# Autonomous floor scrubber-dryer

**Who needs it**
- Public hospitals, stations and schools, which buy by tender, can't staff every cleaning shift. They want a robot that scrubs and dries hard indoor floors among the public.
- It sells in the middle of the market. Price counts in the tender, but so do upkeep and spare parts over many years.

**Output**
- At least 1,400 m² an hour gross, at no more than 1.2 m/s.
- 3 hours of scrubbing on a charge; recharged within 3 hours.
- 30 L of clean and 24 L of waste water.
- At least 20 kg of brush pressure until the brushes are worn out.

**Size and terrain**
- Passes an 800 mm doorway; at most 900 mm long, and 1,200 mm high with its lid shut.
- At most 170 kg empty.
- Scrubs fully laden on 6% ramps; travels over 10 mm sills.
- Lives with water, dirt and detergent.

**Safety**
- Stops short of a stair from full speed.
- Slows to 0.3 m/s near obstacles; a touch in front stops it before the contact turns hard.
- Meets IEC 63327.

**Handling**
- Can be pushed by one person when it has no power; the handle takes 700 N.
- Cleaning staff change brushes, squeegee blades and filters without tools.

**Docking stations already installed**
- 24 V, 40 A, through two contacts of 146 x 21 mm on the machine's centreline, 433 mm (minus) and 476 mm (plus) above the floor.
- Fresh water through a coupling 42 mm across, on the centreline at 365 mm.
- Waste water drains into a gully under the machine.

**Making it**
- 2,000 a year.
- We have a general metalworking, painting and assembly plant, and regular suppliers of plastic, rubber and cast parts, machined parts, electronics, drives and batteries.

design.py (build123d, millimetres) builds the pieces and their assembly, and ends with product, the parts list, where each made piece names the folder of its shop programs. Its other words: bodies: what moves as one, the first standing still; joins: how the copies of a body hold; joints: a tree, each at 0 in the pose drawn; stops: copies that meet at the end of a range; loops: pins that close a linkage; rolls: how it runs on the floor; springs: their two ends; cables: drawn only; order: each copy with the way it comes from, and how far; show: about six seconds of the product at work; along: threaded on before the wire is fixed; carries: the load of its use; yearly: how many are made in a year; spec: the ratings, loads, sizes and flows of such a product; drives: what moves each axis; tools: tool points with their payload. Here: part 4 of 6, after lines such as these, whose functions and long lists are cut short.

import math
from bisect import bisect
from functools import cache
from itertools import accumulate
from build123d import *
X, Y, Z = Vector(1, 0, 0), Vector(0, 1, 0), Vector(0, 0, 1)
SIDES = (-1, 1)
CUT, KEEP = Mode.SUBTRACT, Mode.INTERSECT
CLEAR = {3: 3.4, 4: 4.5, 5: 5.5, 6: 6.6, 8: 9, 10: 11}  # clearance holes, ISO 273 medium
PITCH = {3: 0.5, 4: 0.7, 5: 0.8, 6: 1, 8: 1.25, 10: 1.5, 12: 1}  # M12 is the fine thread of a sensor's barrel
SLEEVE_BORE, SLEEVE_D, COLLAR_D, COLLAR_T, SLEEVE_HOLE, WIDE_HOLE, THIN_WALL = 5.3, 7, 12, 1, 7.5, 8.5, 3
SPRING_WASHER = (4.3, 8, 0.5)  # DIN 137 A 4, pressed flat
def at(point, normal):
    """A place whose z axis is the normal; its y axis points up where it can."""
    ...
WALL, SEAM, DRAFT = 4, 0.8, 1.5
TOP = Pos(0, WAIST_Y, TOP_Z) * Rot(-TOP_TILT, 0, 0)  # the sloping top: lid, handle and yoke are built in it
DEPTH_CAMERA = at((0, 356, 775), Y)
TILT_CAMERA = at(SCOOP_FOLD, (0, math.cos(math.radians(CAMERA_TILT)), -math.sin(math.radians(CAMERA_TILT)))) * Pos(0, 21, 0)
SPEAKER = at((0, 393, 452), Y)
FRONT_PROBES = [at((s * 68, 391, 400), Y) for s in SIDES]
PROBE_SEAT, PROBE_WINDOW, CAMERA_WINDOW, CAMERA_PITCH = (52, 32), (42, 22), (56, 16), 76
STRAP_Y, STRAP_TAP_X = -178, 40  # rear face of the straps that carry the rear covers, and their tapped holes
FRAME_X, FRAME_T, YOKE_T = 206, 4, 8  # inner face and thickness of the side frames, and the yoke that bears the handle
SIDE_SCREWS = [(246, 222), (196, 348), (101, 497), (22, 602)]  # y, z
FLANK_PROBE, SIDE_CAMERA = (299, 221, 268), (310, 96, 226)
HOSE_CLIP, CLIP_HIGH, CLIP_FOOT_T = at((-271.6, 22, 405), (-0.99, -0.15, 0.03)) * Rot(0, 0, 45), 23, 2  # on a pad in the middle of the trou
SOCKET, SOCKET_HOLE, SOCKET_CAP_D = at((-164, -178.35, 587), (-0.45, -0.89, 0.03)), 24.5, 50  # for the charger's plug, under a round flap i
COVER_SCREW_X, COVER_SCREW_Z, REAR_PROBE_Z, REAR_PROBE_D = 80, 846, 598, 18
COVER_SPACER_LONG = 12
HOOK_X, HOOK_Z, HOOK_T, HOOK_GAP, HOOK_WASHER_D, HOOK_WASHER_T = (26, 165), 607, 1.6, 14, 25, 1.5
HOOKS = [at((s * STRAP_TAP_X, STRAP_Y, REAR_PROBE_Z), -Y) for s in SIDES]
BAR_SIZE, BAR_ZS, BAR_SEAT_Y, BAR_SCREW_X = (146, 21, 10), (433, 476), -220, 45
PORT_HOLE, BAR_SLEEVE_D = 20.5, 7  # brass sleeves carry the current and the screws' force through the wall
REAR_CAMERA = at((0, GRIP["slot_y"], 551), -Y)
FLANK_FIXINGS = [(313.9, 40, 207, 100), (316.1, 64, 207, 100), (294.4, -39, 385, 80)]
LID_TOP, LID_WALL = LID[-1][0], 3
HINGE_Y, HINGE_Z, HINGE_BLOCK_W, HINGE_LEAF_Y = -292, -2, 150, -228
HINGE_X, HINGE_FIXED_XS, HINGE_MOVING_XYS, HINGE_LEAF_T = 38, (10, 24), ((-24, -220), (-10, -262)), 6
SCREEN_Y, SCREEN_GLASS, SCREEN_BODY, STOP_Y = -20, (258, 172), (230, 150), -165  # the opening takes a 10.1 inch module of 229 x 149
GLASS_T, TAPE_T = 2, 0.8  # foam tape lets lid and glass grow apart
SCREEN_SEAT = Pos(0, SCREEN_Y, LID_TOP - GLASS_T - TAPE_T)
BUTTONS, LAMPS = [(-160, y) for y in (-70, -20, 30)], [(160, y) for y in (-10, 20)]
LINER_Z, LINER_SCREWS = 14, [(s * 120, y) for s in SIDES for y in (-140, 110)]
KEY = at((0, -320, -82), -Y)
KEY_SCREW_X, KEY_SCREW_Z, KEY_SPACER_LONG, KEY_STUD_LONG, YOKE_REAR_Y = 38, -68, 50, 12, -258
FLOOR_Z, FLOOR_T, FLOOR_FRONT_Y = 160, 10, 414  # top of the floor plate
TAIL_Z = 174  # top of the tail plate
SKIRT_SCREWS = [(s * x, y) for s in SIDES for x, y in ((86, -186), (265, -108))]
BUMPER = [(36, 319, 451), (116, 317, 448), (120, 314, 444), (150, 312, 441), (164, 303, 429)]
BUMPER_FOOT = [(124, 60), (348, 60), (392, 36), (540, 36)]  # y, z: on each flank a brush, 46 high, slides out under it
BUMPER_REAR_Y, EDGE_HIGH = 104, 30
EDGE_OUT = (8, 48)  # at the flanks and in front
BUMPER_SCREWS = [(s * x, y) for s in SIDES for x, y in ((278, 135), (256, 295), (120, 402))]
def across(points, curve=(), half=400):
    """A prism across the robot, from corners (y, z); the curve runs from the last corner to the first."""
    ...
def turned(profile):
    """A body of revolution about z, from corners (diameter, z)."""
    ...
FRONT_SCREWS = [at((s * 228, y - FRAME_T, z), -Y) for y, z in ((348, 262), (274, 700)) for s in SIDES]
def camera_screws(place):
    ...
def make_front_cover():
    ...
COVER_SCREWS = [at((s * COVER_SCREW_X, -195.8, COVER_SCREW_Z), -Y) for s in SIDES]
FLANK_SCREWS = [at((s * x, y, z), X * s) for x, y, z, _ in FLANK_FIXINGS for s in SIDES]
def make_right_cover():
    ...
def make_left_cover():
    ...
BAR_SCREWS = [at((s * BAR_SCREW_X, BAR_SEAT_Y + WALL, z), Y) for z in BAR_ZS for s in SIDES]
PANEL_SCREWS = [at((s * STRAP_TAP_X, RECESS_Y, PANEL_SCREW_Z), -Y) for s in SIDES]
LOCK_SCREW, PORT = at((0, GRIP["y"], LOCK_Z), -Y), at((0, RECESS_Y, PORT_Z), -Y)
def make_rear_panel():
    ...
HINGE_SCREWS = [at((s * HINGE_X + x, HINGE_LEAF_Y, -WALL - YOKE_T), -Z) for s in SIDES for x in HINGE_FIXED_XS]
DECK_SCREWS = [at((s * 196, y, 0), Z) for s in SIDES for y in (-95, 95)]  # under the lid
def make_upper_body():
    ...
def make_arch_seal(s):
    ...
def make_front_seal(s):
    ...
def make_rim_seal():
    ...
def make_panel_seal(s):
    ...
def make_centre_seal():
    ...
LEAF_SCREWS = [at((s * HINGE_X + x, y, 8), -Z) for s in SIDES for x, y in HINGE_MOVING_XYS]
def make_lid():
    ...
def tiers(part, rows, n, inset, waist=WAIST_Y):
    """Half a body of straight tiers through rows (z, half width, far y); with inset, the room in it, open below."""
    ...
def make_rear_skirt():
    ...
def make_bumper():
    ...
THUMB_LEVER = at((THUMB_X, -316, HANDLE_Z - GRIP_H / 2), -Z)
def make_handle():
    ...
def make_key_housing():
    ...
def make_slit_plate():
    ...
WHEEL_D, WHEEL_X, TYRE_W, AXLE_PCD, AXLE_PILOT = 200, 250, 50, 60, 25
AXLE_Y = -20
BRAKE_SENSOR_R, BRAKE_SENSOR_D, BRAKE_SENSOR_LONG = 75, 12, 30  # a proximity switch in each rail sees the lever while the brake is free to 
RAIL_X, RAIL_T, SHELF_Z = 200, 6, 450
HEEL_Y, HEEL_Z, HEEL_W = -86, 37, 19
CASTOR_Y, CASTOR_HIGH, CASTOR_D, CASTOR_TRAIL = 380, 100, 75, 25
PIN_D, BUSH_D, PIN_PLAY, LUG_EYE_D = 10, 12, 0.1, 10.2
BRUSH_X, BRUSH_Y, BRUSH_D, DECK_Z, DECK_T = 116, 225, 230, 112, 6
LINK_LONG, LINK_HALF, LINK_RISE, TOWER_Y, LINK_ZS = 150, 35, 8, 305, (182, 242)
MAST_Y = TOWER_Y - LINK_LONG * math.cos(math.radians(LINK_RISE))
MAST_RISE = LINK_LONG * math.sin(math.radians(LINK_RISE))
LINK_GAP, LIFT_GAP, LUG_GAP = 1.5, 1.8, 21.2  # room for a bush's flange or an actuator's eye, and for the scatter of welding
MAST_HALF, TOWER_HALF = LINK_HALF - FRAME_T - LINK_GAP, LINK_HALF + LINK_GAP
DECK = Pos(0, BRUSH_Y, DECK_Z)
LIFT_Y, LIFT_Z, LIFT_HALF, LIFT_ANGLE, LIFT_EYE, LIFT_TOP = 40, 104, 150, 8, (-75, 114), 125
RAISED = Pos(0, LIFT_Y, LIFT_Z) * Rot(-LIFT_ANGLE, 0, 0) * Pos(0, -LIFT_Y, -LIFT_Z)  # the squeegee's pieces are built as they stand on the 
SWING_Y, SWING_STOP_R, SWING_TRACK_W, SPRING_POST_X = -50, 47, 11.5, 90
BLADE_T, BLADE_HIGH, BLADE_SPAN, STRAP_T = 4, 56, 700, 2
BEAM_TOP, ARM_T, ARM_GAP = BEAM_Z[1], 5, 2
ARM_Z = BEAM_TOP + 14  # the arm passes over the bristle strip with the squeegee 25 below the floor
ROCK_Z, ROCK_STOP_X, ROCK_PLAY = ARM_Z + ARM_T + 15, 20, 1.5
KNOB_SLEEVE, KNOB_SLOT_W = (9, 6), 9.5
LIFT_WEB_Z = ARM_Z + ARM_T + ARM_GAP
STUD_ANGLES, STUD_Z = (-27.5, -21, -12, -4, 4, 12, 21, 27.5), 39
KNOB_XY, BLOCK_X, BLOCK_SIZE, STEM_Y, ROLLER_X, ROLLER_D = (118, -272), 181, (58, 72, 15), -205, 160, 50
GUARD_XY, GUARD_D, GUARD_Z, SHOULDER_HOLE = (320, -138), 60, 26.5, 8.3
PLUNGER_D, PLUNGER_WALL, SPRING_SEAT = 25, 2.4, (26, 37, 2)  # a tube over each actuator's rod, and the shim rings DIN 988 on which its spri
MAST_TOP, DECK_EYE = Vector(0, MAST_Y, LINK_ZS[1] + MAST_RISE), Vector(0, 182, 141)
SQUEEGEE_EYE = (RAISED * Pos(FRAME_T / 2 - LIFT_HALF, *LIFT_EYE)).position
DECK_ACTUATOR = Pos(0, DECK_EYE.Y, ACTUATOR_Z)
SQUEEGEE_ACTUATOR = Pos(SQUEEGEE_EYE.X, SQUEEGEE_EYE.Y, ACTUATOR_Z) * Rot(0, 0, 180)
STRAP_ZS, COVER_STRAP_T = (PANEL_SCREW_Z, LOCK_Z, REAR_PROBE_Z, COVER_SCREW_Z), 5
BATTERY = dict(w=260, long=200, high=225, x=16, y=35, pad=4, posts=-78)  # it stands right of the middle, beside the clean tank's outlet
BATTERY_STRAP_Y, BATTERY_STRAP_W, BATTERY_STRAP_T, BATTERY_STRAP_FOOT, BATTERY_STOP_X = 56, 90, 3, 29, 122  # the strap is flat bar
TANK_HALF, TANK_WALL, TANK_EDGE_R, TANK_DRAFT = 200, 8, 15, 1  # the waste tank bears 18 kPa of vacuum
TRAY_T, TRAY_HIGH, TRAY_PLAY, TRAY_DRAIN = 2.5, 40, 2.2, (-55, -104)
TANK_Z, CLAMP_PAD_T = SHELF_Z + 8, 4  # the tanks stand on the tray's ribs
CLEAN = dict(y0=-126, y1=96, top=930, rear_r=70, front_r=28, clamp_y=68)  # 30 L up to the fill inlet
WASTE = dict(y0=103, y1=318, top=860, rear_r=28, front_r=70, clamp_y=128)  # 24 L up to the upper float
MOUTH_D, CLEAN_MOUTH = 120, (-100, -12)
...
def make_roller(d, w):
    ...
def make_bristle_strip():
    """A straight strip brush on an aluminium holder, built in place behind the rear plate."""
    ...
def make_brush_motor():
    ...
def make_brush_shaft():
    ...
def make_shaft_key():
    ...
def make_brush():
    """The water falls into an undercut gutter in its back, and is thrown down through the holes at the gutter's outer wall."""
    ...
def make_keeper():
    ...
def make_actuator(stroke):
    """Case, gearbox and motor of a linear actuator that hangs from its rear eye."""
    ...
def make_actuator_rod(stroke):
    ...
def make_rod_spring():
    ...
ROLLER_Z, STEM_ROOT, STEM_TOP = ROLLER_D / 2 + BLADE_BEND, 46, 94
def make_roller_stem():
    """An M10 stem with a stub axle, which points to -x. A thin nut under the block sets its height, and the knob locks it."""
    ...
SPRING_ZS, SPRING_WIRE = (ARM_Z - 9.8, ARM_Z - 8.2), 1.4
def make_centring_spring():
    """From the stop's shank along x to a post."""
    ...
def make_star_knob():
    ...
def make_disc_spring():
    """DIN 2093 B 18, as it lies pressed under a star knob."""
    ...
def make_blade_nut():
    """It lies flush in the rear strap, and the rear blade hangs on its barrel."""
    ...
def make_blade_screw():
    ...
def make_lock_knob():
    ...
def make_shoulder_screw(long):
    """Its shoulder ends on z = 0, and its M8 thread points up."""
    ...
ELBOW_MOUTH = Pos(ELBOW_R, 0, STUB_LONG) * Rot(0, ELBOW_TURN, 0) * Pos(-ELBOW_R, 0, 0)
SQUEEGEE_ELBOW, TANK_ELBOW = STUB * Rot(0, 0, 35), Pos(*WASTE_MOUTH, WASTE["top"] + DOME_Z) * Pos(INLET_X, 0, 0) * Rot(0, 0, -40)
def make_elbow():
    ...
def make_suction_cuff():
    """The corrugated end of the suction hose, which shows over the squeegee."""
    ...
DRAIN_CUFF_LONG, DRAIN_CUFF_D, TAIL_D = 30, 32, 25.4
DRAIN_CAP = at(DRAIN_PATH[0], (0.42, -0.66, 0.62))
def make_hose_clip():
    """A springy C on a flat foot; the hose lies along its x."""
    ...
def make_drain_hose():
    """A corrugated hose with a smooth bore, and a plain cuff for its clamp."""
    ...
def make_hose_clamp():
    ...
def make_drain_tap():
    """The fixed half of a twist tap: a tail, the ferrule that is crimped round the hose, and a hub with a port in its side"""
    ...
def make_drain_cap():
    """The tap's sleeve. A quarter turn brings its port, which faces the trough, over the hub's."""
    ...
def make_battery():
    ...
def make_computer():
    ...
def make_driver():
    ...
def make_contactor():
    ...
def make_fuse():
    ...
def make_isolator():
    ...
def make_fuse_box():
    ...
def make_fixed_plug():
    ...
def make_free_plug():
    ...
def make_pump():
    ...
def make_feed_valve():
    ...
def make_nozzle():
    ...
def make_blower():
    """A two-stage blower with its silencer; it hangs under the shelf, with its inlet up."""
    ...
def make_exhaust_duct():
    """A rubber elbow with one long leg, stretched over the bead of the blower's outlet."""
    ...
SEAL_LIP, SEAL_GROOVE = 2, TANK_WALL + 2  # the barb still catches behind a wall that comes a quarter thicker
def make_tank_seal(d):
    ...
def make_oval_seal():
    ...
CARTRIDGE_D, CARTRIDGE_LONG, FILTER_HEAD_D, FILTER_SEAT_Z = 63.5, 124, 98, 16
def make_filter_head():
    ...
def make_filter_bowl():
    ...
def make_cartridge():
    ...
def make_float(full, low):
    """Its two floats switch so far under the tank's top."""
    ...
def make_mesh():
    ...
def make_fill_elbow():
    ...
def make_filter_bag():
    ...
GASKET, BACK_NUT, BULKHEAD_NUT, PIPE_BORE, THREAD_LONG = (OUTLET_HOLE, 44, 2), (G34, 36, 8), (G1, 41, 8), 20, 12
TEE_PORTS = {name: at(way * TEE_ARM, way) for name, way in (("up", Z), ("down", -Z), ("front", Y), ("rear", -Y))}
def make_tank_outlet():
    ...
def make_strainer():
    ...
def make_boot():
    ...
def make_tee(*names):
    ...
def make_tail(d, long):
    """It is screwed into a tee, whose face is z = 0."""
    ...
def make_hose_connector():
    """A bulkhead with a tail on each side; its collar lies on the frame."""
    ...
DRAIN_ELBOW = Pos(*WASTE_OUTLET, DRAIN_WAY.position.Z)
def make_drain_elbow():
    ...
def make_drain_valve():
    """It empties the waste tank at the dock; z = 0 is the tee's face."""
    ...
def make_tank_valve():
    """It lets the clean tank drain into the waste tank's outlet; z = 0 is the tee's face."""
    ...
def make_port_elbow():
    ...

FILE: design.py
def make_lidar():
    """It hangs head down, so that its window lies in the slot over the bumper."""
    return unit([slab(HERE, 50, 50, -35, 0, 3), turned([(0, -35), (46, -35), (42, -62), (38, -70), (0, -70)])], [rod(LIDAR.inverse() * p, 3, -9, -3) for p in LIDAR_SCREWS])


def make_depth_camera():
    return unit(slab(HERE, 90, 25, -WALL - 25, -WALL, 12), [*(rod(p, 3, -WALL - 6, -WALL) for p in camera_screws(HERE)), *(rod(Pos(x, 0, 0), 10, -WALL - 1.5, -WALL) for x in (-17, 0, 17))])


def make_twin_probe():
    """Two springy arms with barbs catch behind the wall."""
    w, h = (size - 0.4 for size in PROBE_WINDOW)
    barbs = [across([(s * (h / 2 - 0.5), -WALL - 0.1), (s * (h / 2 + 0.8), -WALL - 0.1), (s * h / 2, -WALL - 4), (s * (h / 2 - 0.5), -WALL - 4)], half=4) for s in SIDES]
    slots = [slab(Pos(0, s * (h / 2 - 0.7), 0), 10, 3.4, -18, -2, 0.1).cut(slab(Pos(0, s * (h / 2 + 0.8), 0), 8, 4, -19, -3, 0.1)) for s in SIDES]
    return unit([slab(HERE, 48, 28, 0, 2, 14), slab(HERE, w, h, -22, 0, 12), *barbs], [*slots, *(rod(Pos(s * 10, 0, 0), 16, 0.5, 3) for s in SIDES)])


def make_plug_in(d, flange, long, high=2):
    """A round sensor or button with a flange and a dished face."""
    return turned([(0, -long), (d, -long), (d, 0), (flange, 0), (flange, high), (d - 4, high), (d - 5, high - 1), (0, high - 1)])


def make_charging_socket():
    return turned([(0, -24), (24, -24), (24, 0), (30, 0), (30, 1.2), (19, 1.2), (19, -12), (0, -12)])

def make_socket_cap():
    """A rubber flap whose plug sticks in the socket's mouth."""
    return turned([(0, 2.8), (SOCKET_CAP_D - 8, 2.4), (SOCKET_CAP_D, 1.2), (SOCKET_CAP_D, 0), (31, 0), (31, 1.2), (19.4, 1.2), (19.4, -4), (18, -5), (15, -5), (15, 1), (0, 1)])


def make_rear_probe():
    return turned([(0, -COVER_STRAP_T), (5, -COVER_STRAP_T), (5, 0), (REAR_PROBE_D, 0), (REAR_PROBE_D, 34), (REAR_PROBE_D - 3, 34), (REAR_PROBE_D - 6, 30), (0, 30)])


def make_speaker():
    return turned([(d, z - WALL) for d, z in ((0, -6), (34, -2), (40, -2), (40, -7), (24, -14), (24, -22), (0, -22))])


def make_screen():
    return unit([slab(HERE, SCREEN_GLASS[0] - 1, SCREEN_GLASS[1] - 1, 0, GLASS_T, 10), slab(HERE, SCREEN_BODY[0] - 1, SCREEN_BODY[1] - 1, -22, 0, 1)])


def make_screen_tape():
    return unit(slab(HERE, *(size - 2 for size in SCREEN_GLASS), 0, TAPE_T, 10), slab(HERE, *(size + 2 for size in SCREEN_BODY), 0, TAPE_T))


def make_lamp():
    return unit([slab(HERE, 21.8, 6.8, -10, 0, 4), slab(HERE, 25, 10, 0, 0.8, 5)])


def make_stop_button():
    return turned([(0, -36), (22, -36), (22, 0), (30, 0), (30, 6), (24, 7), (24, 13), (40, 14), (40, 19), (36, 22.5), (24, 24), (0, 24.5)])


def make_key_switch():
    return unit([turned([(0, -28), (22, -28), (22, 0), (32, 0), (32, 3), (29, 5), (25, 5), (25, 3), (0, 3)]), rod(HERE, 23, 3, 6), slab(Pos(0, 2, 0), 4, 23, 6, 14, 1.5)])


def make_thumb_lever():
    return unit([rod(HERE, 5, -8, 0), slab(HERE, 36, 30, 0, 10, 6), rod(HERE, 41, 10, 34), rod(HERE, 32, 34, 37), slab(Pos(24, 0, 0), 28, 10, 18, 21), slab(at((30, 0, 20), Y), 16, 29, -2, 2)])


KNUCKLE = at((0, HINGE_Y, HINGE_Z), X)


def make_hinge_foot():
    front = HINGE_LEAF_Y + 20
    return unit([slab(Pos(17, (HINGE_Y + front) / 2, 0), 28, front - HINGE_Y, 0, HINGE_LEAF_T), rod(KNUCKLE, 16, 3, 31), rod(KNUCKLE, 8, -32, 3), rod(KNUCKLE, 11, -33, -31.1)],
                [rod(Pos(x, HINGE_LEAF_Y, 0), 5, -1, HINGE_LEAF_T + 1) for x in HINGE_FIXED_XS])


def make_hinge_leaf():
    y, z = HINGE_MOVING_XYS[0][1], LEAF_SCREWS[0].position.Z
    return unit([slab(Pos(-15, (HINGE_Y + y + 4) / 2, 0), 32, y + 12 - HINGE_Y, z, z + HINGE_LEAF_T), slab(Pos(-15, HINGE_Y, 0), 32, 8, HINGE_Z, z + 1, 1), rod(KNUCKLE, 16, -31, 2.9)],
                [rod(KNUCKLE, 8.02, -32, 4), *(rod(Pos(*xy, 0), CLEAR[4], z - 1, z + 7) for xy in HINGE_MOVING_XYS)])


def make_safety_edge():
    """An air tube in a rubber profile, along the bumper's foot."""
    foot, half, front = BUMPER[0]
    rows = [(foot + z, half + EDGE_OUT[0] * out, front + EDGE_OUT[1] * out) for z, out in ((-1, 0.8), (6, 1), (22, 1), (34, 0.8), (58, 0.7))]
    line = [(BUMPER_FOOT[0][0] + 2, BUMPER_FOOT[0][1]), *BUMPER_FOOT[1:]]
    with BuildPart() as edge:
        add(tiers("front", rows, 3.3, 0))
        add(across([*line, *((y, z + EDGE_HIGH) for y, z in line[::-1])]), mode=KEEP)
        add(tiers("front", [(foot - 8, half, front), BUMPER[1]], 3.3, 0), mode=CUT)
    return edge.part


SPRING_X, SPRING_LONG, SPRING_TIPS = 28.5, 28, [(-13.2, -13), (16, 4.9)]  # the tips lie on the pedal's heel and under the stop pin


def make_pedal_spring():
    legs = []
    for (y, z), x in zip(SPRING_TIPS, (0.8, SPRING_LONG - 0.8)):
        tip = Vector(x, y, z)
        root = Vector(x, 0, 0) + Vector(0, y, z).normalized() * 5.6
        legs.append(rod(at(root, tip - root), 1.6, 0, (tip - root).length))
    return unit([at((0, 0, 0), X) * make_ring(9.6, 12.8, SPRING_LONG), *legs])


# ---------------------------------------------------------------- places
LINKS = [Pos(0, TOWER_Y, z) * Rot(-LINK_RISE, 0, 0) for z in LINK_ZS]
BRUSHES = [DECK * Pos(s * BRUSH_X, 0, 0) for s in SIDES]
AXLES = [at((s * (RAIL_X + RAIL_T), AXLE_Y, WHEEL_D / 2), X * s) for s in SIDES]
BRAKE_LEVERS = [axle * Rot(0, 0, 90 - s * 90) for s, axle in zip(SIDES, AXLES)]
BRAKE_SENSORS = [axle * Pos(s * BRAKE_SENSOR_R, 0, 0) for s, axle in zip(SIDES, AXLES)]
STAYS = [Pos(s * rail_line(0)[k].X, rail_line(0)[k].Y, 0) * Rot(0, 0, 180 - s * turn) for s in SIDES for k, turn in ((2, 58), (7, 5))]
LINK_BUSHES = [link * at((s * x, y, 0), X * s * way) for link in LINKS for x, y, way in ((LINK_HALF, 0, 1), (LINK_HALF - FRAME_T, -LINK_LONG, -1)) for s in SIDES]
LIFT_BUSHES = [at((s * LIFT_HALF, LIFT_Y, LIFT_Z), X * s) for s in SIDES]
HANGERS = [DECK_ACTUATOR, SQUEEGEE_ACTUATOR]
ROD_EYES = [DECK_EYE + Z * DECK_LINK, SQUEEGEE_EYE + Z * SQUEEGEE_LINK]
ROD_SEATS = [Pos(eye + Z * (SEAT_HIGH - SPRING_SPAN)) for eye in ROD_EYES]
PIN_PLACES = {"Tower pin": [at((TOWER_HALF + FRAME_T, TOWER_Y, z), X) for z in LINK_ZS],
              "Mast pin": [at((LINK_HALF, MAST_Y, z + MAST_RISE), X) for z in LINK_ZS],
              "Lift pin": [at((s * (LIFT_HALF - FRAME_T), LIFT_Y, LIFT_Z), X * -s) for s in SIDES],
              "Actuator pin": [at(p.position + X * (LUG_GAP / 2 + FRAME_T), X) for p in HANGERS],
              "Fork pin": [at(SQUEEGEE_EYE + X * PLUNGER_D / 2, X)],
              "Deck pin": [at(DECK_EYE + X * MAST_HALF, X)],
              "Rod pin": [at(p + X * SPRING_SEAT[1] / 2, X) for p in (*ROD_EYES, ROD_EYES[1] - Z * SPRING_SPAN)],
              "Rocker pin": [RAISED * at((0, CARRIER_YS[0] - ARM_T, ROCK_Z), -Y)],
              "Pedal pin": PEDAL_PINS}


def clip_places(shaft, *names):
    return [p * Pos(0, 0, -PINS[name] - CLIPS[shaft][2] - 0.02) * Rot(0, 0, -90) for name in names for p in PIN_PLACES[name]]


PEDAL_CLIPS = clip_places(PEDAL_PIN_D, "Pedal pin") + [p * Pos(0, 0, 0.02) * Rot(0, 0, -90) for p in PEDAL_PINS]


SWING = RAISED * Pos(0, SWING_Y, ARM_Z + ARM_T)
SPINDLE_WASHER = SWING * Pos(0, 0, SPINDLE_SEAT_Z + HOUSING_HIGH)
BEARINGS = [SWING * Pos(0, 0, SPINDLE_SEAT_Z + k * (SWING_BEARING[2] + BEARING_GAP)) for k in range(2)]
CENTRING_SPRINGS = [RAISED * Pos(0, SWING_Y + SWING_STOP_R, z) * Rot(0, 0, 90 - 90 * s) for s, z in zip(SIDES, SPRING_ZS)]
POST_NUTS = [RAISED * at((p.position.X, p.position.Y, z), -Z) for p, plate in ((SWING_STOP, ARM_Z), *((post, LIFT_WEB_Z) for post in SPRING_POSTS))
             for z in (plate, SPRING_ZS[p.position.X > 0] - SPRING_WIRE / 2 - 0.05)]  # one holds the screw, and one keeps the spring's eye on
KNOB_SEATS = [RAISED * p * Pos(0, 0, KNOB_SLEEVE[1] - ARM_T) for p in KNOBS]
HEELS = [at((s * RAIL_X, HEEL_Y, HEEL_Z), X * s) for s in SIDES]
STUDS = [RAISED * on_bow(a, REAR_STRAP["r"] + STRAP_T, STUD_Z) for a in STUD_ANGLES]
BLADE_SCREWS = [p * at((0, 0, FRONT_STRAP["r"] - REAR_STRAP["r"] - STRAP_T - 0.03), -Z) for p in STUDS]
STEMS = [RAISED * Pos(s * BLOCK_X, STEM_Y, 0) * Rot(0, 0, 90 - 90 * s) for s in SIDES]
ROLLERS = [RAISED * at((s * ROLLER_X, STEM_Y, ROLLER_Z), X) for s in SIDES]
GUARDS = [RAISED * Pos(s * GUARD_XY[0], GUARD_XY[1], 0) for s in SIDES]
ELBOW_PLACES = [Pos(*xy, CLEAN["top"]) * Rot(0, 0, turn) for xy, turn in zip(FILL_ELBOWS, (220, 90))]
FILTER_PLACES = [Pos(*xy, CLEAN["top"]) for xy in FILTERS]
MOUTH_SPIGOT, MOUTHS = MOUTH_D - SEAL_ROOM, [Pos(*CLEAN_MOUTH, CLEAN["top"]), Pos(*WASTE_MOUTH, WASTE["top"])]
SHUTOFF, PIPE_SEAL = Pos(*BLOWER_XY, PIPE_ZS[1]), Pos(*BLOWER_XY, PIPE_SEAT_Z + TANK_WALL)
BALL = SHUTOFF * CAGE * Pos(0, 0, BALL_Z)
TANK_SEALS = {}  # by spigot: the tank that each seal sits in, and its place
for name, tank, holes in (("Clean", CLEAN, CLEAN_TOP), ("Waste", WASTE, WASTE_TOP)):
    for spot, opening in holes:
        TANK_SEALS.setdefault(opening - SEAL_ROOM, []).append((name, Pos(*spot, tank["top"])))
OUTLET_PLACES, (FEED_TEE, DRAIN_CROSS) = ([Pos(*xy, z) for xy in OUTLETS] for z in (TANK_Z, TEE_Z))
TANK_VALVE, DRAIN_VALVE = (tee * TEE_PORTS["front"] for tee in (FEED_TEE, DRAIN_CROSS))
FEED_TAIL, HOSE_TAIL, LINK_TAIL = FEED_TEE * TEE_PORTS["down"], DRAIN_CROSS * TEE_PORTS["down"], DRAIN_CROSS * TEE_PORTS["rear"]
# Each clamp's screw lies along y, so that the outer one is reached from the open rear.
HOSE_CLAMPS = [DRAIN_WAY * Pos(0, 0, 12), DRAIN_WAY * Pos(0, 0, -28), HOSE_TAIL * Pos(0, 0, 14) * Rot(0, 0, 90)]
FLANK_PROBES = [at((s * FLANK_PROBE[0], *FLANK_PROBE[1:]), X * s) for s in SIDES]
SIDE_CAMERAS = [at((s * SIDE_CAMERA[0], *SIDE_CAMERA[1:]), X * s) for s in SIDES]
SOCKET_GRIP = 5  # the wall, and its hollow under the nut
CAMERAS = [DEPTH_CAMERA, TILT_CAMERA, REAR_CAMERA]
STOP, HINGES = TOP * Pos(0, STOP_Y, LID_TOP), [TOP * Pos(s * HINGE_X, 0, 0) for s in SIDES]


def placed(base, places):
    return [base * p for p in places]


def lifted(places, high):
    return [p * Pos(0, 0, high) for p in places]


SLEEVES = {  # the places of their collars, and their length
    "Deck": (placed(TOP, DECK_SCREWS), WALL), "Panel": (PANEL_SCREWS, WALL), "Bumper": ([Pos(x, y, BUMPER[-1][0]) for x, y in BUMPER_SCREWS], WALL),
    "Shroud": (placed(DECK, SHROUD_SCREWS), THIN_WALL), "Skirt": ([Pos(x, y, TAIL_Z + THIN_WALL) for x, y in SKIRT_SCREWS], THIN_WALL)}
COVER_WASHERS = [outer(s, y, z, THIN_WALL) for s in SIDES for y, z in SIDE_SCREWS]


SCREWS = {  # name: standard size, places
    "Axle screw": ("ISO4762 M8x16", AXLE_SCREWS),
    "Castor screw": ("ISO4762 M6x16", CASTOR_SCREWS),
    "Strip screw": ("ISO7380 M4x16", STRIP_SCREWS),
    "Foot screw": ("ISO4762 M6x12", FOOT_SCREWS),
    "Shelf screw": ("ISO4762 M4x8", SHELF_SCREWS),
    "Strap screw": ("ISO7380 M4x10", STRAP_SCREWS),
    "Clamp screw": ("ISO7380 M4x8", CLAMP_SCREWS),
    "Head screw": ("ISO4762 M5x12", HEAD_SCREWS),
    "Handle screw": ("ISO4762 M8x25", placed(TOP, HANDLE_SCREWS)),
    "Key housing screw": ("ISO7380 M4x16", placed(TOP, KEY_SCREWS)),
    "Deck screw": ("ISO7380 M5x10", lifted(SLEEVES["Deck"][0], COLLAR_T)),
    "Hinge screw": ("ISO4762 M5x18", placed(TOP, HINGE_SCREWS)),
    "Leaf screw": ("TAPPING 4.2x16", placed(TOP, LEAF_SCREWS)),
    "Liner screw": ("TAPPING 4.2x16", [TOP * at((x, y, LINER_Z - LINER["t"]), -Z) for x, y in LINER_SCREWS]),
    "Battery screw": ("ISO4762 M6x12", BATTERY_SCREWS),
    "Computer screw": ("ISO4762 M3x6", COMPUTER_SCREWS),
    "Driver screw": ("ISO4762 M4x8", DRIVER_SCREWS + SWITCHGEAR_SCREWS),
    "Pump screw": ("ISO7380 M4x10", PUMP_SCREWS),
    "Fuse box screw": ("ISO4762 M4x8", FUSE_BOX_SCREWS + FUSE_SCREWS),
    "Plug screw": ("ISO4762 M3x20", PLUG_SCREWS),
    "Plate screw": ("ISO4762 M5x12", PLATE_SCREWS),
    "Board screw": ("ISO4762 M3x6", [p * Pos(0, 0, STANDOFF_LONG + BOARD_T) for p in STANDOFFS]),
    "Hood screw": ("ISO7380 M4x6", HOOD_SCREWS),
    "Lidar screw": ("ISO4762 M3x8", LIDAR_SCREWS),
    "Perch screw": ("ISO7380 M4x8", PERCH_SCREWS),
    "Motor screw": ("ISO4762 M5x14", placed(DECK, MOTOR_SCREWS)),
    "Shroud screw": ("ISO7380 M5x10", lifted(SLEEVES["Shroud"][0], COLLAR_T)),
    "Hub screw": ("ISO7380 M8x16", [p * at((0, 0, -36), -Z) for p in BRUSHES]),
    "Housing screw": ("ISO4762 M4x10", placed(RAISED, HOUSING_SCREWS)),
    "Spindle screw": ("ISO7380 M8x16", [SPINDLE_WASHER * Pos(0, 0, 2)]),
    "Arm screw": ("ISO4762 M4x10", placed(RAISED, ARM_SCREWS)),
    "Spring post": ("ISO4762 M6x30", placed(RAISED, SPRING_POSTS)),
    "Swing stop": ("ISO4762 M6x25", [RAISED * SWING_STOP]),
    "Rocker screw": ("ISO4762 M5x16", placed(RAISED, ROCKER_SCREWS)),
    "Rock stop": ("ISO4762 M6x10", [RAISED * ROCK_STOP]),
    "Battery stop": ("ISO4762 M8x10", BATTERY_STOPS),
    "Block screw": ("ISO7380 M5x25", placed(RAISED, BLOCK_SCREWS)),
    "Guard screw": ("ISO7380 M5x16", placed(RAISED, GUARD_SCREWS)),
    "Pedal screw": ("ISO4762 M4x10", PEDAL_SCREWS),
    "Front cover screw": ("TAPPING 4.2x16", FRONT_SCREWS),
    "Side cover screw": ("ISO7380 M4x8", lifted(COVER_WASHERS, SPRING_WASHER[2])),
    "Rear cover screw": ("ISO10642 M4x12", COVER_SCREWS),
    "Flank screw": ("ISO10642 M4x12", FLANK_SCREWS),
    "Panel screw": ("ISO7380 M5x10", lifted(SLEEVES["Panel"][0], COLLAR_T)),
    "Hook screw": ("ISO7380 M5x20", [p * Pos(0, 0, HOOK_GAP + HOOK_WASHER_T) for p in HOOKS]),
    "Lock screw": ("ISO7380 M5x45", [LOCK_SCREW]),
    "Bar screw": ("ISO4762 M4x10", [p * Pos(0, 0, 1) for p in BAR_SCREWS]),
    "Camera screw": ("ISO7380 M3x8", [p for camera in CAMERAS for p in camera_screws(camera)]),
    "Skirt screw": ("ISO7380 M5x10", lifted(SLEEVES["Skirt"][0], COLLAR_T)),
    "Clip screw": ("TAPPING 4.2x9.5", [HOSE_CLIP * Pos(0, 0, CLIP_FOOT_T)]),
    "Bumper screw": ("ISO7380 M5x10", lifted(SLEEVES["Bumper"][0], COLLAR_T)),
}


def screws(name):
    size, places = SCREWS[name]
    return placed_copies(places, make_screw(size))


def sleeves(name):
    places, long = SLEEVES[name]
    return placed_copies(places, make_collar_sleeve(long))


def placed_copies(places, piece):
    return [place * piece for place in places]


if __name__ == "__main__":
    assembly = Compound(children=[
        HERE * make_floor_plate(),  # Floor plate-1
        *placed_copies([Pos(s * (RAIL_X + RAIL_T / 2), 0, 0) for s in SIDES], make_rail()),  # Rail
        HERE * make_rear_plate(),  # Rear plate-1
        HERE * make_tail_plate(),  # Tail plate-1
        HERE * make_castor_bracket(),  # Castor bracket-1
        HERE * make_link_tower(),  # Link tower-1
        HERE * make_bumper_rail(),  # Bumper rail-1
        *placed_copies(STAYS, make_bumper_stay()),  # Bumper stay
        *placed_copies([Pos(s * (LIFT_HALF + LIFT_GAP + RAIL_T / 2), LIFT_Y, LIFT_Z) for s in SIDES], make_lift_hanger()),  # Lift hanger
        HERE * make_left_frame(),  # Left frame-1
        HERE * make_right_frame(),  # Right frame-1
        HERE * make_shelf(),  # Shelf-1
        *placed_copies([p * Pos(s * (LUG_GAP + FRAME_T) / 2, 0, 0) for p in HANGERS for s in SIDES], make_actuator_lug()),  # Actuator lug
        *placed_copies([Pos(0, 0, z) for z in STRAP_ZS], make_cover_strap()),  # Cover strap
        *placed_copies([Pos(0, tank["clamp_y"], tank["top"] + CLAMP_PAD_T) for tank in (CLEAN, WASTE)], make_tank_clamp()),  # Tank clamp
        *placed_copies([Pos(0, tank["clamp_y"], tank["top"]) for tank in (CLEAN, WASTE)], unit(slab(HERE, 160, 20, 0, CLAMP_PAD_T))),  # Clamp pad

        HERE * make_drip_tray(),  # Drip tray-1
        HERE * make_battery_strap(),  # Battery strap-1
        HERE * make_switch_plate(),  # Switch plate-1
        HERE * make_board_hood(),  # Board hood-1
        HERE * make_lidar_perch(),  # Lidar perch-1
        TOP * make_yoke(),  # Yoke-1
        *placed_copies(GROMMETS, make_grommet(GROMMET_HOLE, FLOOR_T)),  # Floor grommet
        TOP * YOKE_GROMMET * make_grommet(YOKE_GROMMET_HOLE, YOKE_T),  # Yoke grommet-1
        HERE * make_edge_trim(CABLE_WINDOWS[0]),  # Front edge trim-1
        HERE * make_edge_trim(CABLE_WINDOWS[1]),  # Probe edge trim-1
        HERE * make_edge_trim(CABLE_WINDOWS[2]),  # Left edge trim-1
        *placed_copies(HEELS, make_shoulder_screw(HEEL_W + 1)),  # Heel axle
        *placed_copies([p * Pos(0, 0, -(HEEL_W + 1) / 2) for p in HEELS], make_roller(ROLLER_D, HEEL_W)),  # Heel roller
        *placed_copies([p * Pos(0, 0, RAIL_T) for p in HEELS], make_lock_nut(8)),  # Heel nut
        *placed_copies([Pos(p.position.X, p.position.Y, CASTOR_HIGH + FRAME_T) for p in CASTOR_SCREWS], make_lock_nut(6)),  # Castor nut
        *placed_copies(AXLES, make_wheel_stator()),  # Wheel stator
        *placed_copies(AXLES, make_drive_wheel()),  # Drive wheel
        *placed_copies(BRAKE_LEVERS, make_brake_lever()),  # Brake lever
        *placed_copies(BRAKE_SENSORS, unit(rod(HERE, BRAKE_SENSOR_D, -BRAKE_SENSOR_LONG, 0))),  # Brake sensor
        *placed_copies([p * Pos(0, 0, -RAIL_T - 4) for p in BRAKE_SENSORS], make_nut(BRAKE_SENSOR_D, 17, 4)),  # Brake sensor nut
        CASTOR * make_castor_plate(),  # Castor plate-1
        CASTOR * make_castor_fork(),  # Castor fork-1
        CASTOR * CASTOR_AXLE * make_roller(CASTOR_D, 26),  # Castor wheel-1
        HERE * make_bristle_strip(),  # Bristle strip-1
        *placed_copies(LINKS, make_deck_link()),  # Deck link
        DECK * make_deck_plate(),  # Deck plate-1
        *placed_copies([DECK * Pos(s * (MAST_HALF - FRAME_T / 2), 0, 0) for s in SIDES], make_mast_cheek()),  # Mast cheek
        DECK * make_shroud(),  # Shroud-1
        *placed_copies(placed(DECK, NOZZLES), make_nozzle()),  # Nozzle
        *placed_copies(BRUSHES, make_brush_motor()),  # Brush motor
        *placed_copies(BRUSHES, make_brush_shaft()),  # Brush shaft
        *placed_copies(BRUSHES, make_shaft_key()),  # Shaft key
        *placed_copies(BRUSHES, make_brush_hub()),  # Brush hub
        *placed_copies([p * q * Pos(0, 0, -20) for p in BRUSHES for q in HUB_DOWELS], turned([(0, 0), (6.4, 0), (8, 0.8), (8, 19.2), (6.4, 20), (0, 20)])),  # Hub dowel
        *placed_copies([p * q * Pos(0, 0, -10) for p in BRUSHES for q in HUB_MAGNETS], unit(rod(HERE, 12, 0, 10))),  # Hub magnet
        *placed_copies([p * Pos(0, 0, -36) for p in BRUSHES] + [SPINDLE_WASHER], make_ring(8.4, 24, 2)),  # Large washer
        *placed_copies(BRUSHES, make_brush()),  # Brush
        *placed_copies(BRUSHES, make_keeper()),  # Keeper
        DECK_ACTUATOR * make_actuator(DECK_STROKE),  # Deck actuator-1
        DECK_ACTUATOR * make_actuator_rod(DECK_STROKE),  # Deck rod-1
        Pos(DECK_EYE) * make_deck_plunger(),  # Deck plunger-1
        ROD_SEATS[0] * make_rod_spring(),  # Deck spring-1
        SQUEEGEE_ACTUATOR * make_actuator(SQUEEGEE_STROKE),  # Squeegee actuator-1
        SQUEEGEE_ACTUATOR * make_actuator_rod(SQUEEGEE_STROKE),  # Squeegee rod-1
        Pos(SQUEEGEE_EYE) * make_squeegee_plunger(),  # Squeegee plunger-1
        ROD_SEATS[1] * make_rod_spring(),  # Squeegee spring-1
        *placed_copies([p * Pos(0, 0, z) for p in ROD_SEATS for z in (-SPRING_SEAT[2], ROD_SPRING["long"])], make_ring(*SPRING_SEAT)),  # Spring seat
        *placed_copies(LINK_BUSHES + placed(RAISED, LIFT_BUSHES + ROCKER_BUSHES), make_bush()),  # Bush
        *placed_copies(PIN_PLACES["Tower pin"], make_tower_pin()),  # Tower pin
        *placed_copies(PIN_PLACES["Mast pin"], make_mast_pin()),  # Mast pin
        *placed_copies(PIN_PLACES["Lift pin"], make_lift_pin()),  # Lift pin
        *placed_copies(PIN_PLACES["Actuator pin"], make_actuator_pin()),  # Actuator pin
        *placed_copies(PIN_PLACES["Fork pin"], make_fork_pin()),  # Fork pin
        *placed_copies(PIN_PLACES["Deck pin"], make_deck_pin()),  # Deck pin
        *placed_copies(PIN_PLACES["Rod pin"], make_rod_pin()),  # Rod pin
        *placed_copies(PIN_PLACES["Pedal pin"], make_pedal_pin()),  # Pedal pin
        *placed_copies(clip_places(PIN_D, "Tower pin", "Mast pin", "Lift pin", "Actuator pin", "Fork pin", "Deck pin", "Rod pin", "Rocker pin"), make_clip(PIN_D)),  # Pin clip
        *placed_copies(PEDAL_CLIPS, make_clip(PEDAL_PIN_D)),  # Pedal clip
        RAISED * make_lift_frame(),  # Lift frame-1
        SWING * Pos(0, 0, SPINDLE_SEAT_Z) * make_swing_housing(),  # Swing housing-1
        *placed_copies(BEARINGS, make_outer_ring()),  # Outer ring
        *placed_copies(BEARINGS, make_ring(SWING_BEARING[0], 22.8, SWING_BEARING[2])),  # Inner ring
        SWING * make_swing_spindle(),  # Swing spindle-1
        BEARINGS[0] * Pos(0, 0, SWING_BEARING[2]) * make_ring(17.2, 22, BEARING_GAP),  # Bearing spacer-1
        *placed_copies(CENTRING_SPRINGS, make_centring_spring()),  # Centring spring
        *placed_copies(POST_NUTS, make_lock_nut(6)),  # Post nut
        RAISED * make_swing_arm(),  # Swing arm-1
        RAISED * make_rocker_block(),  # Rocker block-1
        *placed_copies(PIN_PLACES["Rocker pin"], make_rocker_pin()),  # Rocker pin
        RAISED * make_carrier(),  # Carrier-1
        RAISED * make_beam(),  # Beam-1
        RAISED * make_rear_blade(),  # Rear blade-1
        RAISED * make_front_blade(),  # Front blade-1
        RAISED * make_rear_strap(),  # Rear strap-1
        RAISED * make_front_strap(),  # Front strap-1
        *placed_copies(STUDS, make_blade_nut()),  # Blade nut
        *placed_copies(BLADE_SCREWS, make_blade_screw()),  # Blade screw
        *placed_copies(KNOB_SEATS, make_star_knob()),  # Star knob
        *placed_copies([p * Pos(0, 0, -KNOB_SLEEVE[1]) for p in KNOB_SEATS], make_ring(6.2, *KNOB_SLEEVE)),  # Knob sleeve
        *placed_copies(KNOB_SEATS, make_disc_spring()),  # Knob spring
        *placed_copies([RAISED * Pos(s * BLOCK_X, BLOCK_Y, BEAM_TOP) for s in SIDES], make_roller_block()),  # Roller block
        *placed_copies(STEMS, make_roller_stem()),  # Roller stem
        *placed_copies([p * Pos(0, 0, BEAM_TOP - 5) for p in STEMS], make_nut(10, 16, 5)),  # Stem nut
        *placed_copies(ROLLERS, make_roller(ROLLER_D, 20)),  # Support wheel
        *placed_copies([p * Pos(0, 0, BEAM_TOP + BLOCK_SIZE[2]) for p in STEMS], make_lock_knob()),  # Lock knob
        *placed_copies([RAISED * Pos(0, 0, 2 * BEAM_TOP + FRAME_T) * Rot(0, 180, 0), RAISED], make_guard_bracket()),  # Guard bracket
        *placed_copies([p * Pos(0, 0, GUARD_Z) for p in GUARDS], make_guard_wheel()),  # Guard wheel
        *placed_copies([p * Pos(0, 0, BEAM_TOP) for p in GUARDS], make_shoulder_screw(GUARD_HUB_LONG + 1)),  # Guard axle
        *placed_copies([p * Pos(0, 0, BEAM_TOP + FRAME_T) for p in GUARDS], make_lock_nut(8)),  # Guard nut
        *placed_copies([RAISED * SQUEEGEE_ELBOW, TANK_ELBOW], make_elbow()),  # Elbow
        RAISED * SQUEEGEE_ELBOW * ELBOW_MOUTH * make_suction_cuff(),  # Suction cuff-1
        Pos(BATTERY["x"], BATTERY["y"], FLOOR_Z) * make_battery(),  # Battery-1
        *placed_copies([Pos(BATTERY["x"] + s * 85, BATTERY_STRAP_Y, FLOOR_Z + BATTERY["high"]) for s in SIDES], unit(slab(HERE, 40, 90, 0, BATTERY["pad"]))),  # Battery pad
        COMPUTER * make_computer(),  # Computer-1
        DRIVER * make_driver(),  # Traction driver-1
        CONTACTOR * make_contactor(),  # Contactor-1
        FUSE * make_fuse(),  # Fuse-1
        CHARGE_FUSE * make_fuse(),  # Charge fuse-1
        ISOLATOR * make_isolator(),  # Isolator-1
        DOCK_RELAY * make_contactor(),  # Dock relay-1
        CHARGE_PLUG * make_fixed_plug(),  # Fixed plug-1
        CHARGE_PLUG * make_free_plug(),  # Free plug-1
        FUSE_BOX * make_fuse_box(),  # Fuse box-1
        POWER_BOARD * make_power_board(),  # Power board-1
        CONTROL_BOARD * make_control_board(),  # Control board-1
        *placed_copies(STANDOFFS, unit([hexagon(5.5, 0, STANDOFF_LONG), rod(HERE, 3, -4, 0)], rod(HERE, 3, 3, STANDOFF_LONG))),  # Standoff
        *placed_copies(PUMPS, make_pump()),  # Pump
        FEED_VALVE * make_feed_valve(),  # Feed valve-1
        BLOWER * make_blower(),  # Blower-1
        *placed_copies([p * Pos(0, 0, -BLOWER_EAR_T - FRAME_T) for p in BLOWER_NUTS], turned([(0, 0), (5, 0), (5, 15.4), (3.8, 16), (0, 16)])),  # Blower stud
        *placed_copies(BLOWER_NUTS, make_lock_nut(5)),  # Blower nut
        BLOWER * make_exhaust_duct(),  # Exhaust duct-1
        HERE * make_clean_tank(),  # Clean tank-1
        HERE * make_waste_tank(),  # Waste tank-1
        *placed_copies([place for _, place in TANK_SEALS[MOUTH_SPIGOT]], make_tank_seal(MOUTH_SPIGOT)),  # Mouth seal
        *placed_copies([place for _, place in TANK_SEALS[FILTER_SPIGOT]], make_tank_seal(FILTER_SPIGOT)),  # Filter seal
        *placed_copies([place for _, place in TANK_SEALS[MESH_SPIGOT]], make_tank_seal(MESH_SPIGOT)),  # Mesh seal
        *placed_copies([place for _, place in TANK_SEALS[FLOAT_SPIGOT]], make_tank_seal(FLOAT_SPIGOT)),  # Outlet seal
        *placed_copies([place for _, place in TANK_SEALS[TUBE_SPIGOT]], make_tank_seal(TUBE_SPIGOT)),  # Tube seal
        MOUTHS[1] * make_oval_seal(),  # Oval seal-1
        PIPE_SEAL * make_tank_seal(PIPE_SPIGOT),  # Pipe seal-1
        Pos(*BLOWER_XY, PIPE_RING_Z) * unit(Solid.make_torus((PIPE_SPIGOT + 2.5) / 2, 2.5 / 2)),  # Pipe ring-1
        TRAY_PIPE * make_grommet(TRAY_PIPE_HOLE, TRAY_T, PIPE_SPIGOT - 0.8),  # Tray grommet-1
        SHUTOFF * make_shutoff_head(),  # Shut-off head-1
        SHUTOFF * Pos(-HEAD_PITCH / 2, 0, HEAD_HIGH) * make_head_cap(),  # Head cap-1
        SHUTOFF * CAGE_PIN * unit(rod(HERE, CAGE_PIN_D, -20, 20)),  # Cage pin-1
        BALL * unit(Solid.make_sphere(BALL_D / 2)),  # Float ball-1
        MOUTHS[0] * make_clean_cover(),  # Clean cover-1
        MOUTHS[1] * make_waste_cover(),  # Waste cover-1
        MOUTHS[1] * Pos(INLET_X, 0, 0) * make_filter_bag(),  # Filter bag-1
        *placed_copies(FILTER_PLACES, make_filter_head()),  # Filter head
        *placed_copies(FILTER_PLACES, make_filter_bowl()),  # Filter bowl
        *placed_copies(FILTER_PLACES, make_cartridge()),  # Cartridge
        Pos(*FLOATS[0], CLEAN["top"]) * make_float(64, 440),  # Clean float-1
        Pos(*FLOATS[1], WASTE["top"]) * make_float(WASTE["top"] - WASTE_FULL_Z, WASTE["top"] - WASTE_LOW_Z),  # Level float-1
        Pos(*MESH, WASTE["top"]) * make_mesh(),  # Mesh cylinder-1
        *placed_copies(ELBOW_PLACES, make_fill_elbow()),  # Fill elbow
        Pos(*BLOWER_XY, PIPE_ZS[0]) * make_standpipe(),  # Standpipe-1
        OUTLET_PLACES[0] * make_strainer(),  # Strainer-1
        OUTLET_PLACES[1] * make_tank_outlet(),  # Waste outlet-1
        *placed_copies([p * Pos(0, 0, TANK_WALL) for p in OUTLET_PLACES], make_ring(*GASKET)),  # Outlet gasket
        *placed_copies([p * Pos(0, 0, -BACK_NUT[2]) for p in OUTLET_PLACES], make_nut(*BACK_NUT)),  # Back nut
        DRAIN_WAY * Pos(0, 0, -FRAME_T - BULKHEAD_NUT[2]) * make_nut(*BULKHEAD_NUT),  # Bulkhead nut-1
        *placed_copies([Pos(*xy, SHELF_Z - WELL_DEEP) for xy in OUTLETS], make_boot()),  # Well boot
        FEED_TEE * make_tee("up", "down", "front"),  # Feed tee-1
        DRAIN_CROSS * make_tee(*TEE_PORTS),  # Drain cross-1
        DRAIN_VALVE * make_drain_valve(),  # Drain valve-1
        TANK_VALVE * make_tank_valve(),  # Tank valve-1
        FEED_TAIL * make_tail(8, 24),  # Feed tail-1
        LINK_TAIL * make_tail(14, 27),  # Link tail-1
        HOSE_TAIL * make_tail(TAIL_D, 38),  # Hose tail-1
        DRAIN_ELBOW * make_drain_elbow(),  # Drain elbow-1
        DRAIN_WAY * make_hose_connector(),  # Hose connector-1
        HERE * make_drain_hose(),  # Drain hose-1
        *placed_copies(HOSE_CLAMPS, make_hose_clamp()),  # Hose clamp
        HOSE_CLIP * make_hose_clip(),  # Hose clip-1
        DRAIN_CAP * make_drain_tap(),  # Drain tap-1
        DRAIN_CAP * make_drain_cap(),  # Drain cap-1
        LIDAR * make_lidar(),  # Lidar-1
        *placed_copies(CAMERAS, make_depth_camera()),  # Depth camera
        *placed_copies(FRONT_PROBES + FLANK_PROBES, make_twin_probe()),  # Twin probe
        *placed_copies(SIDE_CAMERAS, make_plug_in(24, 30, 22)),  # Side camera
        SOCKET * make_charging_socket(),  # Charging socket-1
        SOCKET * make_socket_cap(),  # Socket cap-1
        *placed_copies([p * Pos(0, 0, -WALL - 5) for p in SIDE_CAMERAS] + [SOCKET * Pos(0, 0, -SOCKET_GRIP - 5)], make_nut(24, 30, 5)),  # Barrel nut
        *placed_copies(CLIFF_SENSORS, make_plug_in(18, 24, CLIFF_LONG, 6)),  # Cliff sensor
        *placed_copies(CLIFF_NUTS, make_nut(18, 24, 5)),  # Sensor nut

        at((0, STRAP_Y, REAR_PROBE_Z), -Y) * make_rear_probe(),  # Rear probe-1
        SPEAKER * make_speaker(),  # Speaker-1
        HERE * make_front_cover(),  # Front cover-1
        HERE * make_upper_body(),  # Upper body-1
        HERE * make_left_cover(),  # Left cover-1
        HERE * make_right_cover(),  # Right cover-1
        HERE * make_rear_panel(),  # Rear panel-1
        *placed_copies([at((s * COVER_SCREW_X, STRAP_Y, COVER_SCREW_Z), -Y) for s in SIDES], make_pillar(COVER_SPACER_LONG, COVER_STRAP_T)),  # Cover spacer
        *placed_copies(PANEL_PILLARS[:4], make_pillar(FLANK_FIXINGS[0][3], FRAME_T)),  # Panel pillar
        *placed_copies(PANEL_PILLARS[4:], make_pillar(FLANK_FIXINGS[2][3], FRAME_T)),  # Short pillar
        *placed_copies(HOOKS, make_ring(5.2, 10, HOOK_GAP)),  # Hook sleeve
        *placed_copies([p * Pos(0, 0, HOOK_GAP) for p in HOOKS], make_ring(5.3, HOOK_WASHER_D, HOOK_WASHER_T)),  # Hook washer
        HERE * make_arch_seal(-1),  # Left arch seal-1
        HERE * make_arch_seal(1),  # Right arch seal-1
        HERE * make_rim_seal(),  # Rim seal-1
        HERE * make_front_seal(-1),  # Left front seal-1
        HERE * make_front_seal(1),  # Right front seal-1
        HERE * make_panel_seal(-1),  # Left panel seal-1
        HERE * make_panel_seal(1),  # Right panel seal-1
        HERE * make_centre_seal(),  # Centre seal-1
        HERE * make_rear_skirt(),  # Rear skirt-1
        HERE * make_bumper(),  # Bumper-1
        HERE * make_safety_edge(),  # Safety edge-1
        HERE * make_slit_plate(),  # Slit plate-1
        *placed_copies([at((0, BAR_SEAT_Y, z), -Y) for z in BAR_ZS], make_charging_bar()),  # Charging bar
        *placed_copies([p * Pos(0, 0, -WALL) for p in BAR_SCREWS], make_ring(4.3, BAR_SLEEVE_D, WALL)),  # Contact sleeve
        *placed_copies(BAR_SCREWS[::2], unit([rod(HERE, 11, 0, 1), slab(Pos(9, 0, 0), 12, 6, 0, 1, 1), slab(Pos(12, 0, 0), 8, 6, 0, 6, 1)], rod(HERE, 4.3, 0, 1))),  # Ring lug
        *placed_copies(BAR_SCREWS[1::2], make_ring(4.3, 12, 1)),  # Bar washer
        PORT * make_water_port(),  # Water port-1
        PORT * Pos(0, 0, -WALL - 10) * make_nut(20, 30, 10),  # Port nut-1
        PORT * make_port_elbow(),  # Port elbow-1
        HERE * make_pedal(),  # Pedal-1
        HERE * make_pedal_bracket(),  # Pedal bracket-1
        Pos(SPRING_X, PEDAL_Y, PEDAL_Z) * make_pedal_spring(),  # Pedal spring-1
        at((-SPRING_X - SPRING_LONG, PEDAL_Y, PEDAL_Z), X) * make_ring(PEDAL_EYE_D, 12, 2 * SPRING_X + SPRING_LONG - 0.5),  # Pedal sleeve-1
        TOP * make_handle(),  # Handle-1
        TOP * make_key_housing(),  # Key housing-1
        *placed_copies([TOP * p * Pos(0, 0, -YOKE_T - KEY_SPACER_LONG) for p in KEY_SCREWS], make_key_spacer()),  # Key spacer
        TOP * KEY * make_key_switch(),  # Key switch-1
        TOP * THUMB_LEVER * make_thumb_lever(),  # Thumb lever-1
        *placed_copies([TOP * KEY * Pos(0, 0, -7.5), STOP * Pos(0, 0, -LID_WALL - 5)], make_ring(22, 27, 5)),  # Panel nut
        *placed_copies(HINGES, make_hinge_foot()),  # Hinge foot
        *placed_copies(HINGES, make_hinge_leaf()),  # Hinge leaf
        TOP * make_lid(),  # Lid-1
        TOP * make_lid_liner(),  # Lid liner-1
        TOP * SCREEN_SEAT * make_screen_tape(),  # Screen tape-1
        TOP * SCREEN_SEAT * Pos(0, 0, TAPE_T) * make_screen(),  # Screen-1
        STOP * make_stop_button(),  # Stop button-1
        *placed_copies([TOP * Pos(x, y, LID_TOP) for x, y in BUTTONS], make_plug_in(16, 20, 20)),  # Lid button
        *placed_copies([TOP * Pos(x, y, LID_TOP - LID_WALL - 3) for x, y in BUTTONS], make_nut(16, 19, 3)),  # Button nut
        *placed_copies([TOP * Pos(x, y, LID_TOP) for x, y in LAMPS], make_lamp()),  # Lid lamp
        *sleeves("Deck"),  # Deck sleeve
        *sleeves("Panel"),  # Panel sleeve
        *sleeves("Bumper"),  # Bumper sleeve
        *sleeves("Shroud"),  # Shroud sleeve
        *sleeves("Skirt"),  # Skirt sleeve
        *placed_copies(COVER_WASHERS, make_ring(*SPRING_WASHER)),  # Cover washer
        *screws("Axle screw"),  # Axle screw
        *screws("Castor screw"),  # Castor screw
        *screws("Strip screw"),  # Strip screw
        *screws("Foot screw"),  # Foot screw
        *screws("Shelf screw"),  # Shelf screw
        *screws("Strap screw"),  # Strap screw
        *screws("Clamp screw"),  # Clamp screw
        *screws("Head screw"),  # Head screw
        *screws("Handle screw"),  # Handle screw
        *screws("Key housing screw"),  # Key housing screw
        *screws("Deck screw"),  # Deck screw
        *screws("Hinge screw"),  # Hinge screw
        *screws("Leaf screw"),  # Leaf screw
        *screws("Liner screw"),  # Liner screw
        *screws("Battery screw"),  # Battery screw
        *screws("Computer screw"),  # Computer screw
        *screws("Driver screw"),  # Driver screw
        *screws("Pump screw"),  # Pump screw
        *screws("Fuse box screw"),  # Fuse box screw
        *screws("Plug screw"),  # Plug screw
        *screws("Plate screw"),  # Plate screw
        *screws("Board screw"),  # Board screw
        *screws("Hood screw"),  # Hood screw
        *screws("Lidar screw"),  # Lidar screw
        *screws("Perch screw"),  # Perch screw
        *screws("Motor screw"),  # Motor screw
        *screws("Shroud screw"),  # Shroud screw
        *screws("Hub screw"),  # Hub screw
        *screws("Housing screw"),  # Housing screw
        *screws("Spindle screw"),  # Spindle screw
        *screws("Arm screw"),  # Arm screw
        *screws("Spring post"),  # Spring post
        *screws("Swing stop"),  # Swing stop
        *screws("Rocker screw"),  # Rocker screw
        *screws("Rock stop"),  # Rock stop
        *screws("Battery stop"),  # Battery stop
        *screws("Flank screw"),  # Flank screw
        *screws("Block screw"),  # Block screw
        *screws("Guard screw"),  # Guard screw
        *screws("Pedal screw"),  # Pedal screw
        *screws("Front cover screw"),  # Front cover screw
        *screws("Side cover screw"),  # Side cover screw
        *screws("Rear cover screw"),  # Rear cover screw
        *screws("Panel screw"),  # Panel screw
        *screws("Hook screw"),  # Hook screw
        *screws("Lock screw"),  # Lock screw
        *screws("Bar screw"),  # Bar screw
        *screws("Camera screw"),  # Camera screw
        *screws("Skirt screw"),  # Skirt screw
        *screws("Clip screw"),  # Clip screw
        *screws("Bumper screw"),  # Bumper screw
    ])


# ---------------------------------------------------------------- the product
LIGHT, DARK, BLACK, COAT = "#b9bab7 plastic", "#2c2c2e plastic", "black plastic", "#2a2a2c paint"
HUB_MOTOR = "brushless hub motor 8 inch, 24 V 150 W, with polyurethane tyre, sealed ball bearings, encoder and spring-applied brake with a hand release"
CASTOR_UNIT, ROLLER_UNIT = "stainless swivel castor 75 mm, 80 kg, with a double ball race", "support wheel 50 x 20 on an M10 stem"
BRUSH_MOTOR = "gear motor 24 V 150 W, planetary 11:1, 270 rpm, with sealed output bearings"
ACTUATOR_UNIT = "linear actuator 24 V 40 W, 750 N, self-locking, stroke {}, with end switches and 10 mm eyes"
DECK_UNIT, SQUEEGEE_UNIT = ACTUATOR_UNIT.format(DECK_STROKE), ACTUATOR_UNIT.format(SQUEEGEE_STROKE)
LIFT_SPRING = "compression spring 2.4 x 34 x 120 free, 7 active coils, 1.3 N/mm, ends closed and ground"
TAP_UNIT = "quarter-turn twist tap for 25 mm hose, with a crimped ferrule and a detent at each end"
PLUG_UNIT = "pair of two-pole battery connectors SB50, 50 A"
BRUSH_UNIT = "disc brush 230 mm, nylon tufts in a polypropylene back with a water gutter and a steel keeper ring"
HINGE_UNIT = "torque hinge 8 Nm, with a stop at 70 degrees"
SEEN_SCREWS = ("Side cover screw", "Rear cover screw", "Camera screw", "Block screw", "Guard screw", "Strip screw", "Panel screw", "Lock screw", "Flank screw")
WET_SCREWS = ("Motor screw", "Shroud screw", "Hub screw", "Housing screw", "Spindle screw", "Arm screw", "Spring post", "Swing stop", "Rocker screw", "Rock stop")
# These clamp less than their diameter of metal, and come with a dry adhesive on the thread (DIN 267-27). None touches ABS or PC.
LOCKED_SCREWS = ("Axle screw", "Foot screw", "Head screw", "Battery screw", "Plate screw", "Hood screw", "Perch screw", "Guard screw", "Hub screw", "Spindle screw")


def xyz(vector):
    return [round(v, 4) for v in vector]


def made(folder, material, finish):
    return {"folder": folder, "material": material, "finish": finish}


def bought(name, finish, material, grams, **more):
    return {"bought": name, "finish": finish, "material": material, "grams": grams, **more}


def taps(places, d, long, male=False):
    return [{"male": male, "d": d, "pitch": PITCH[d], "from": xyz(p.position), "to": xyz((p * Pos(0, 0, -long)).position)} for p in places]


def panel_thread(z, long, male, d=22, pitch=1.5):
    return [{"male": male, "d": d, "pitch": pitch, "from": [0, 0, z], "to": [0, 0, z - long]}]


def filter_thread(male):
    return panel_thread(FILTER_SEAT_Z, FILTER_SEAT_Z - SEAL_LIP, male, FILTER_SPIGOT, 3)


def pipe_threads(places, long, male):
    return [{"male": male, "d": G34, "pitch": G34_PITCH, "from": xyz(p.position), "to": xyz((p * Pos(0, 0, -long)).position)} for p in places]


def of(name, *numbers):
    """The names of copies: those numbered, or all of a screw's, or else the first."""
    return [f"{name}-{k}" for k in numbers or range(1, len(SCREWS[name][1]) + 1 if name in SCREWS else 2)]
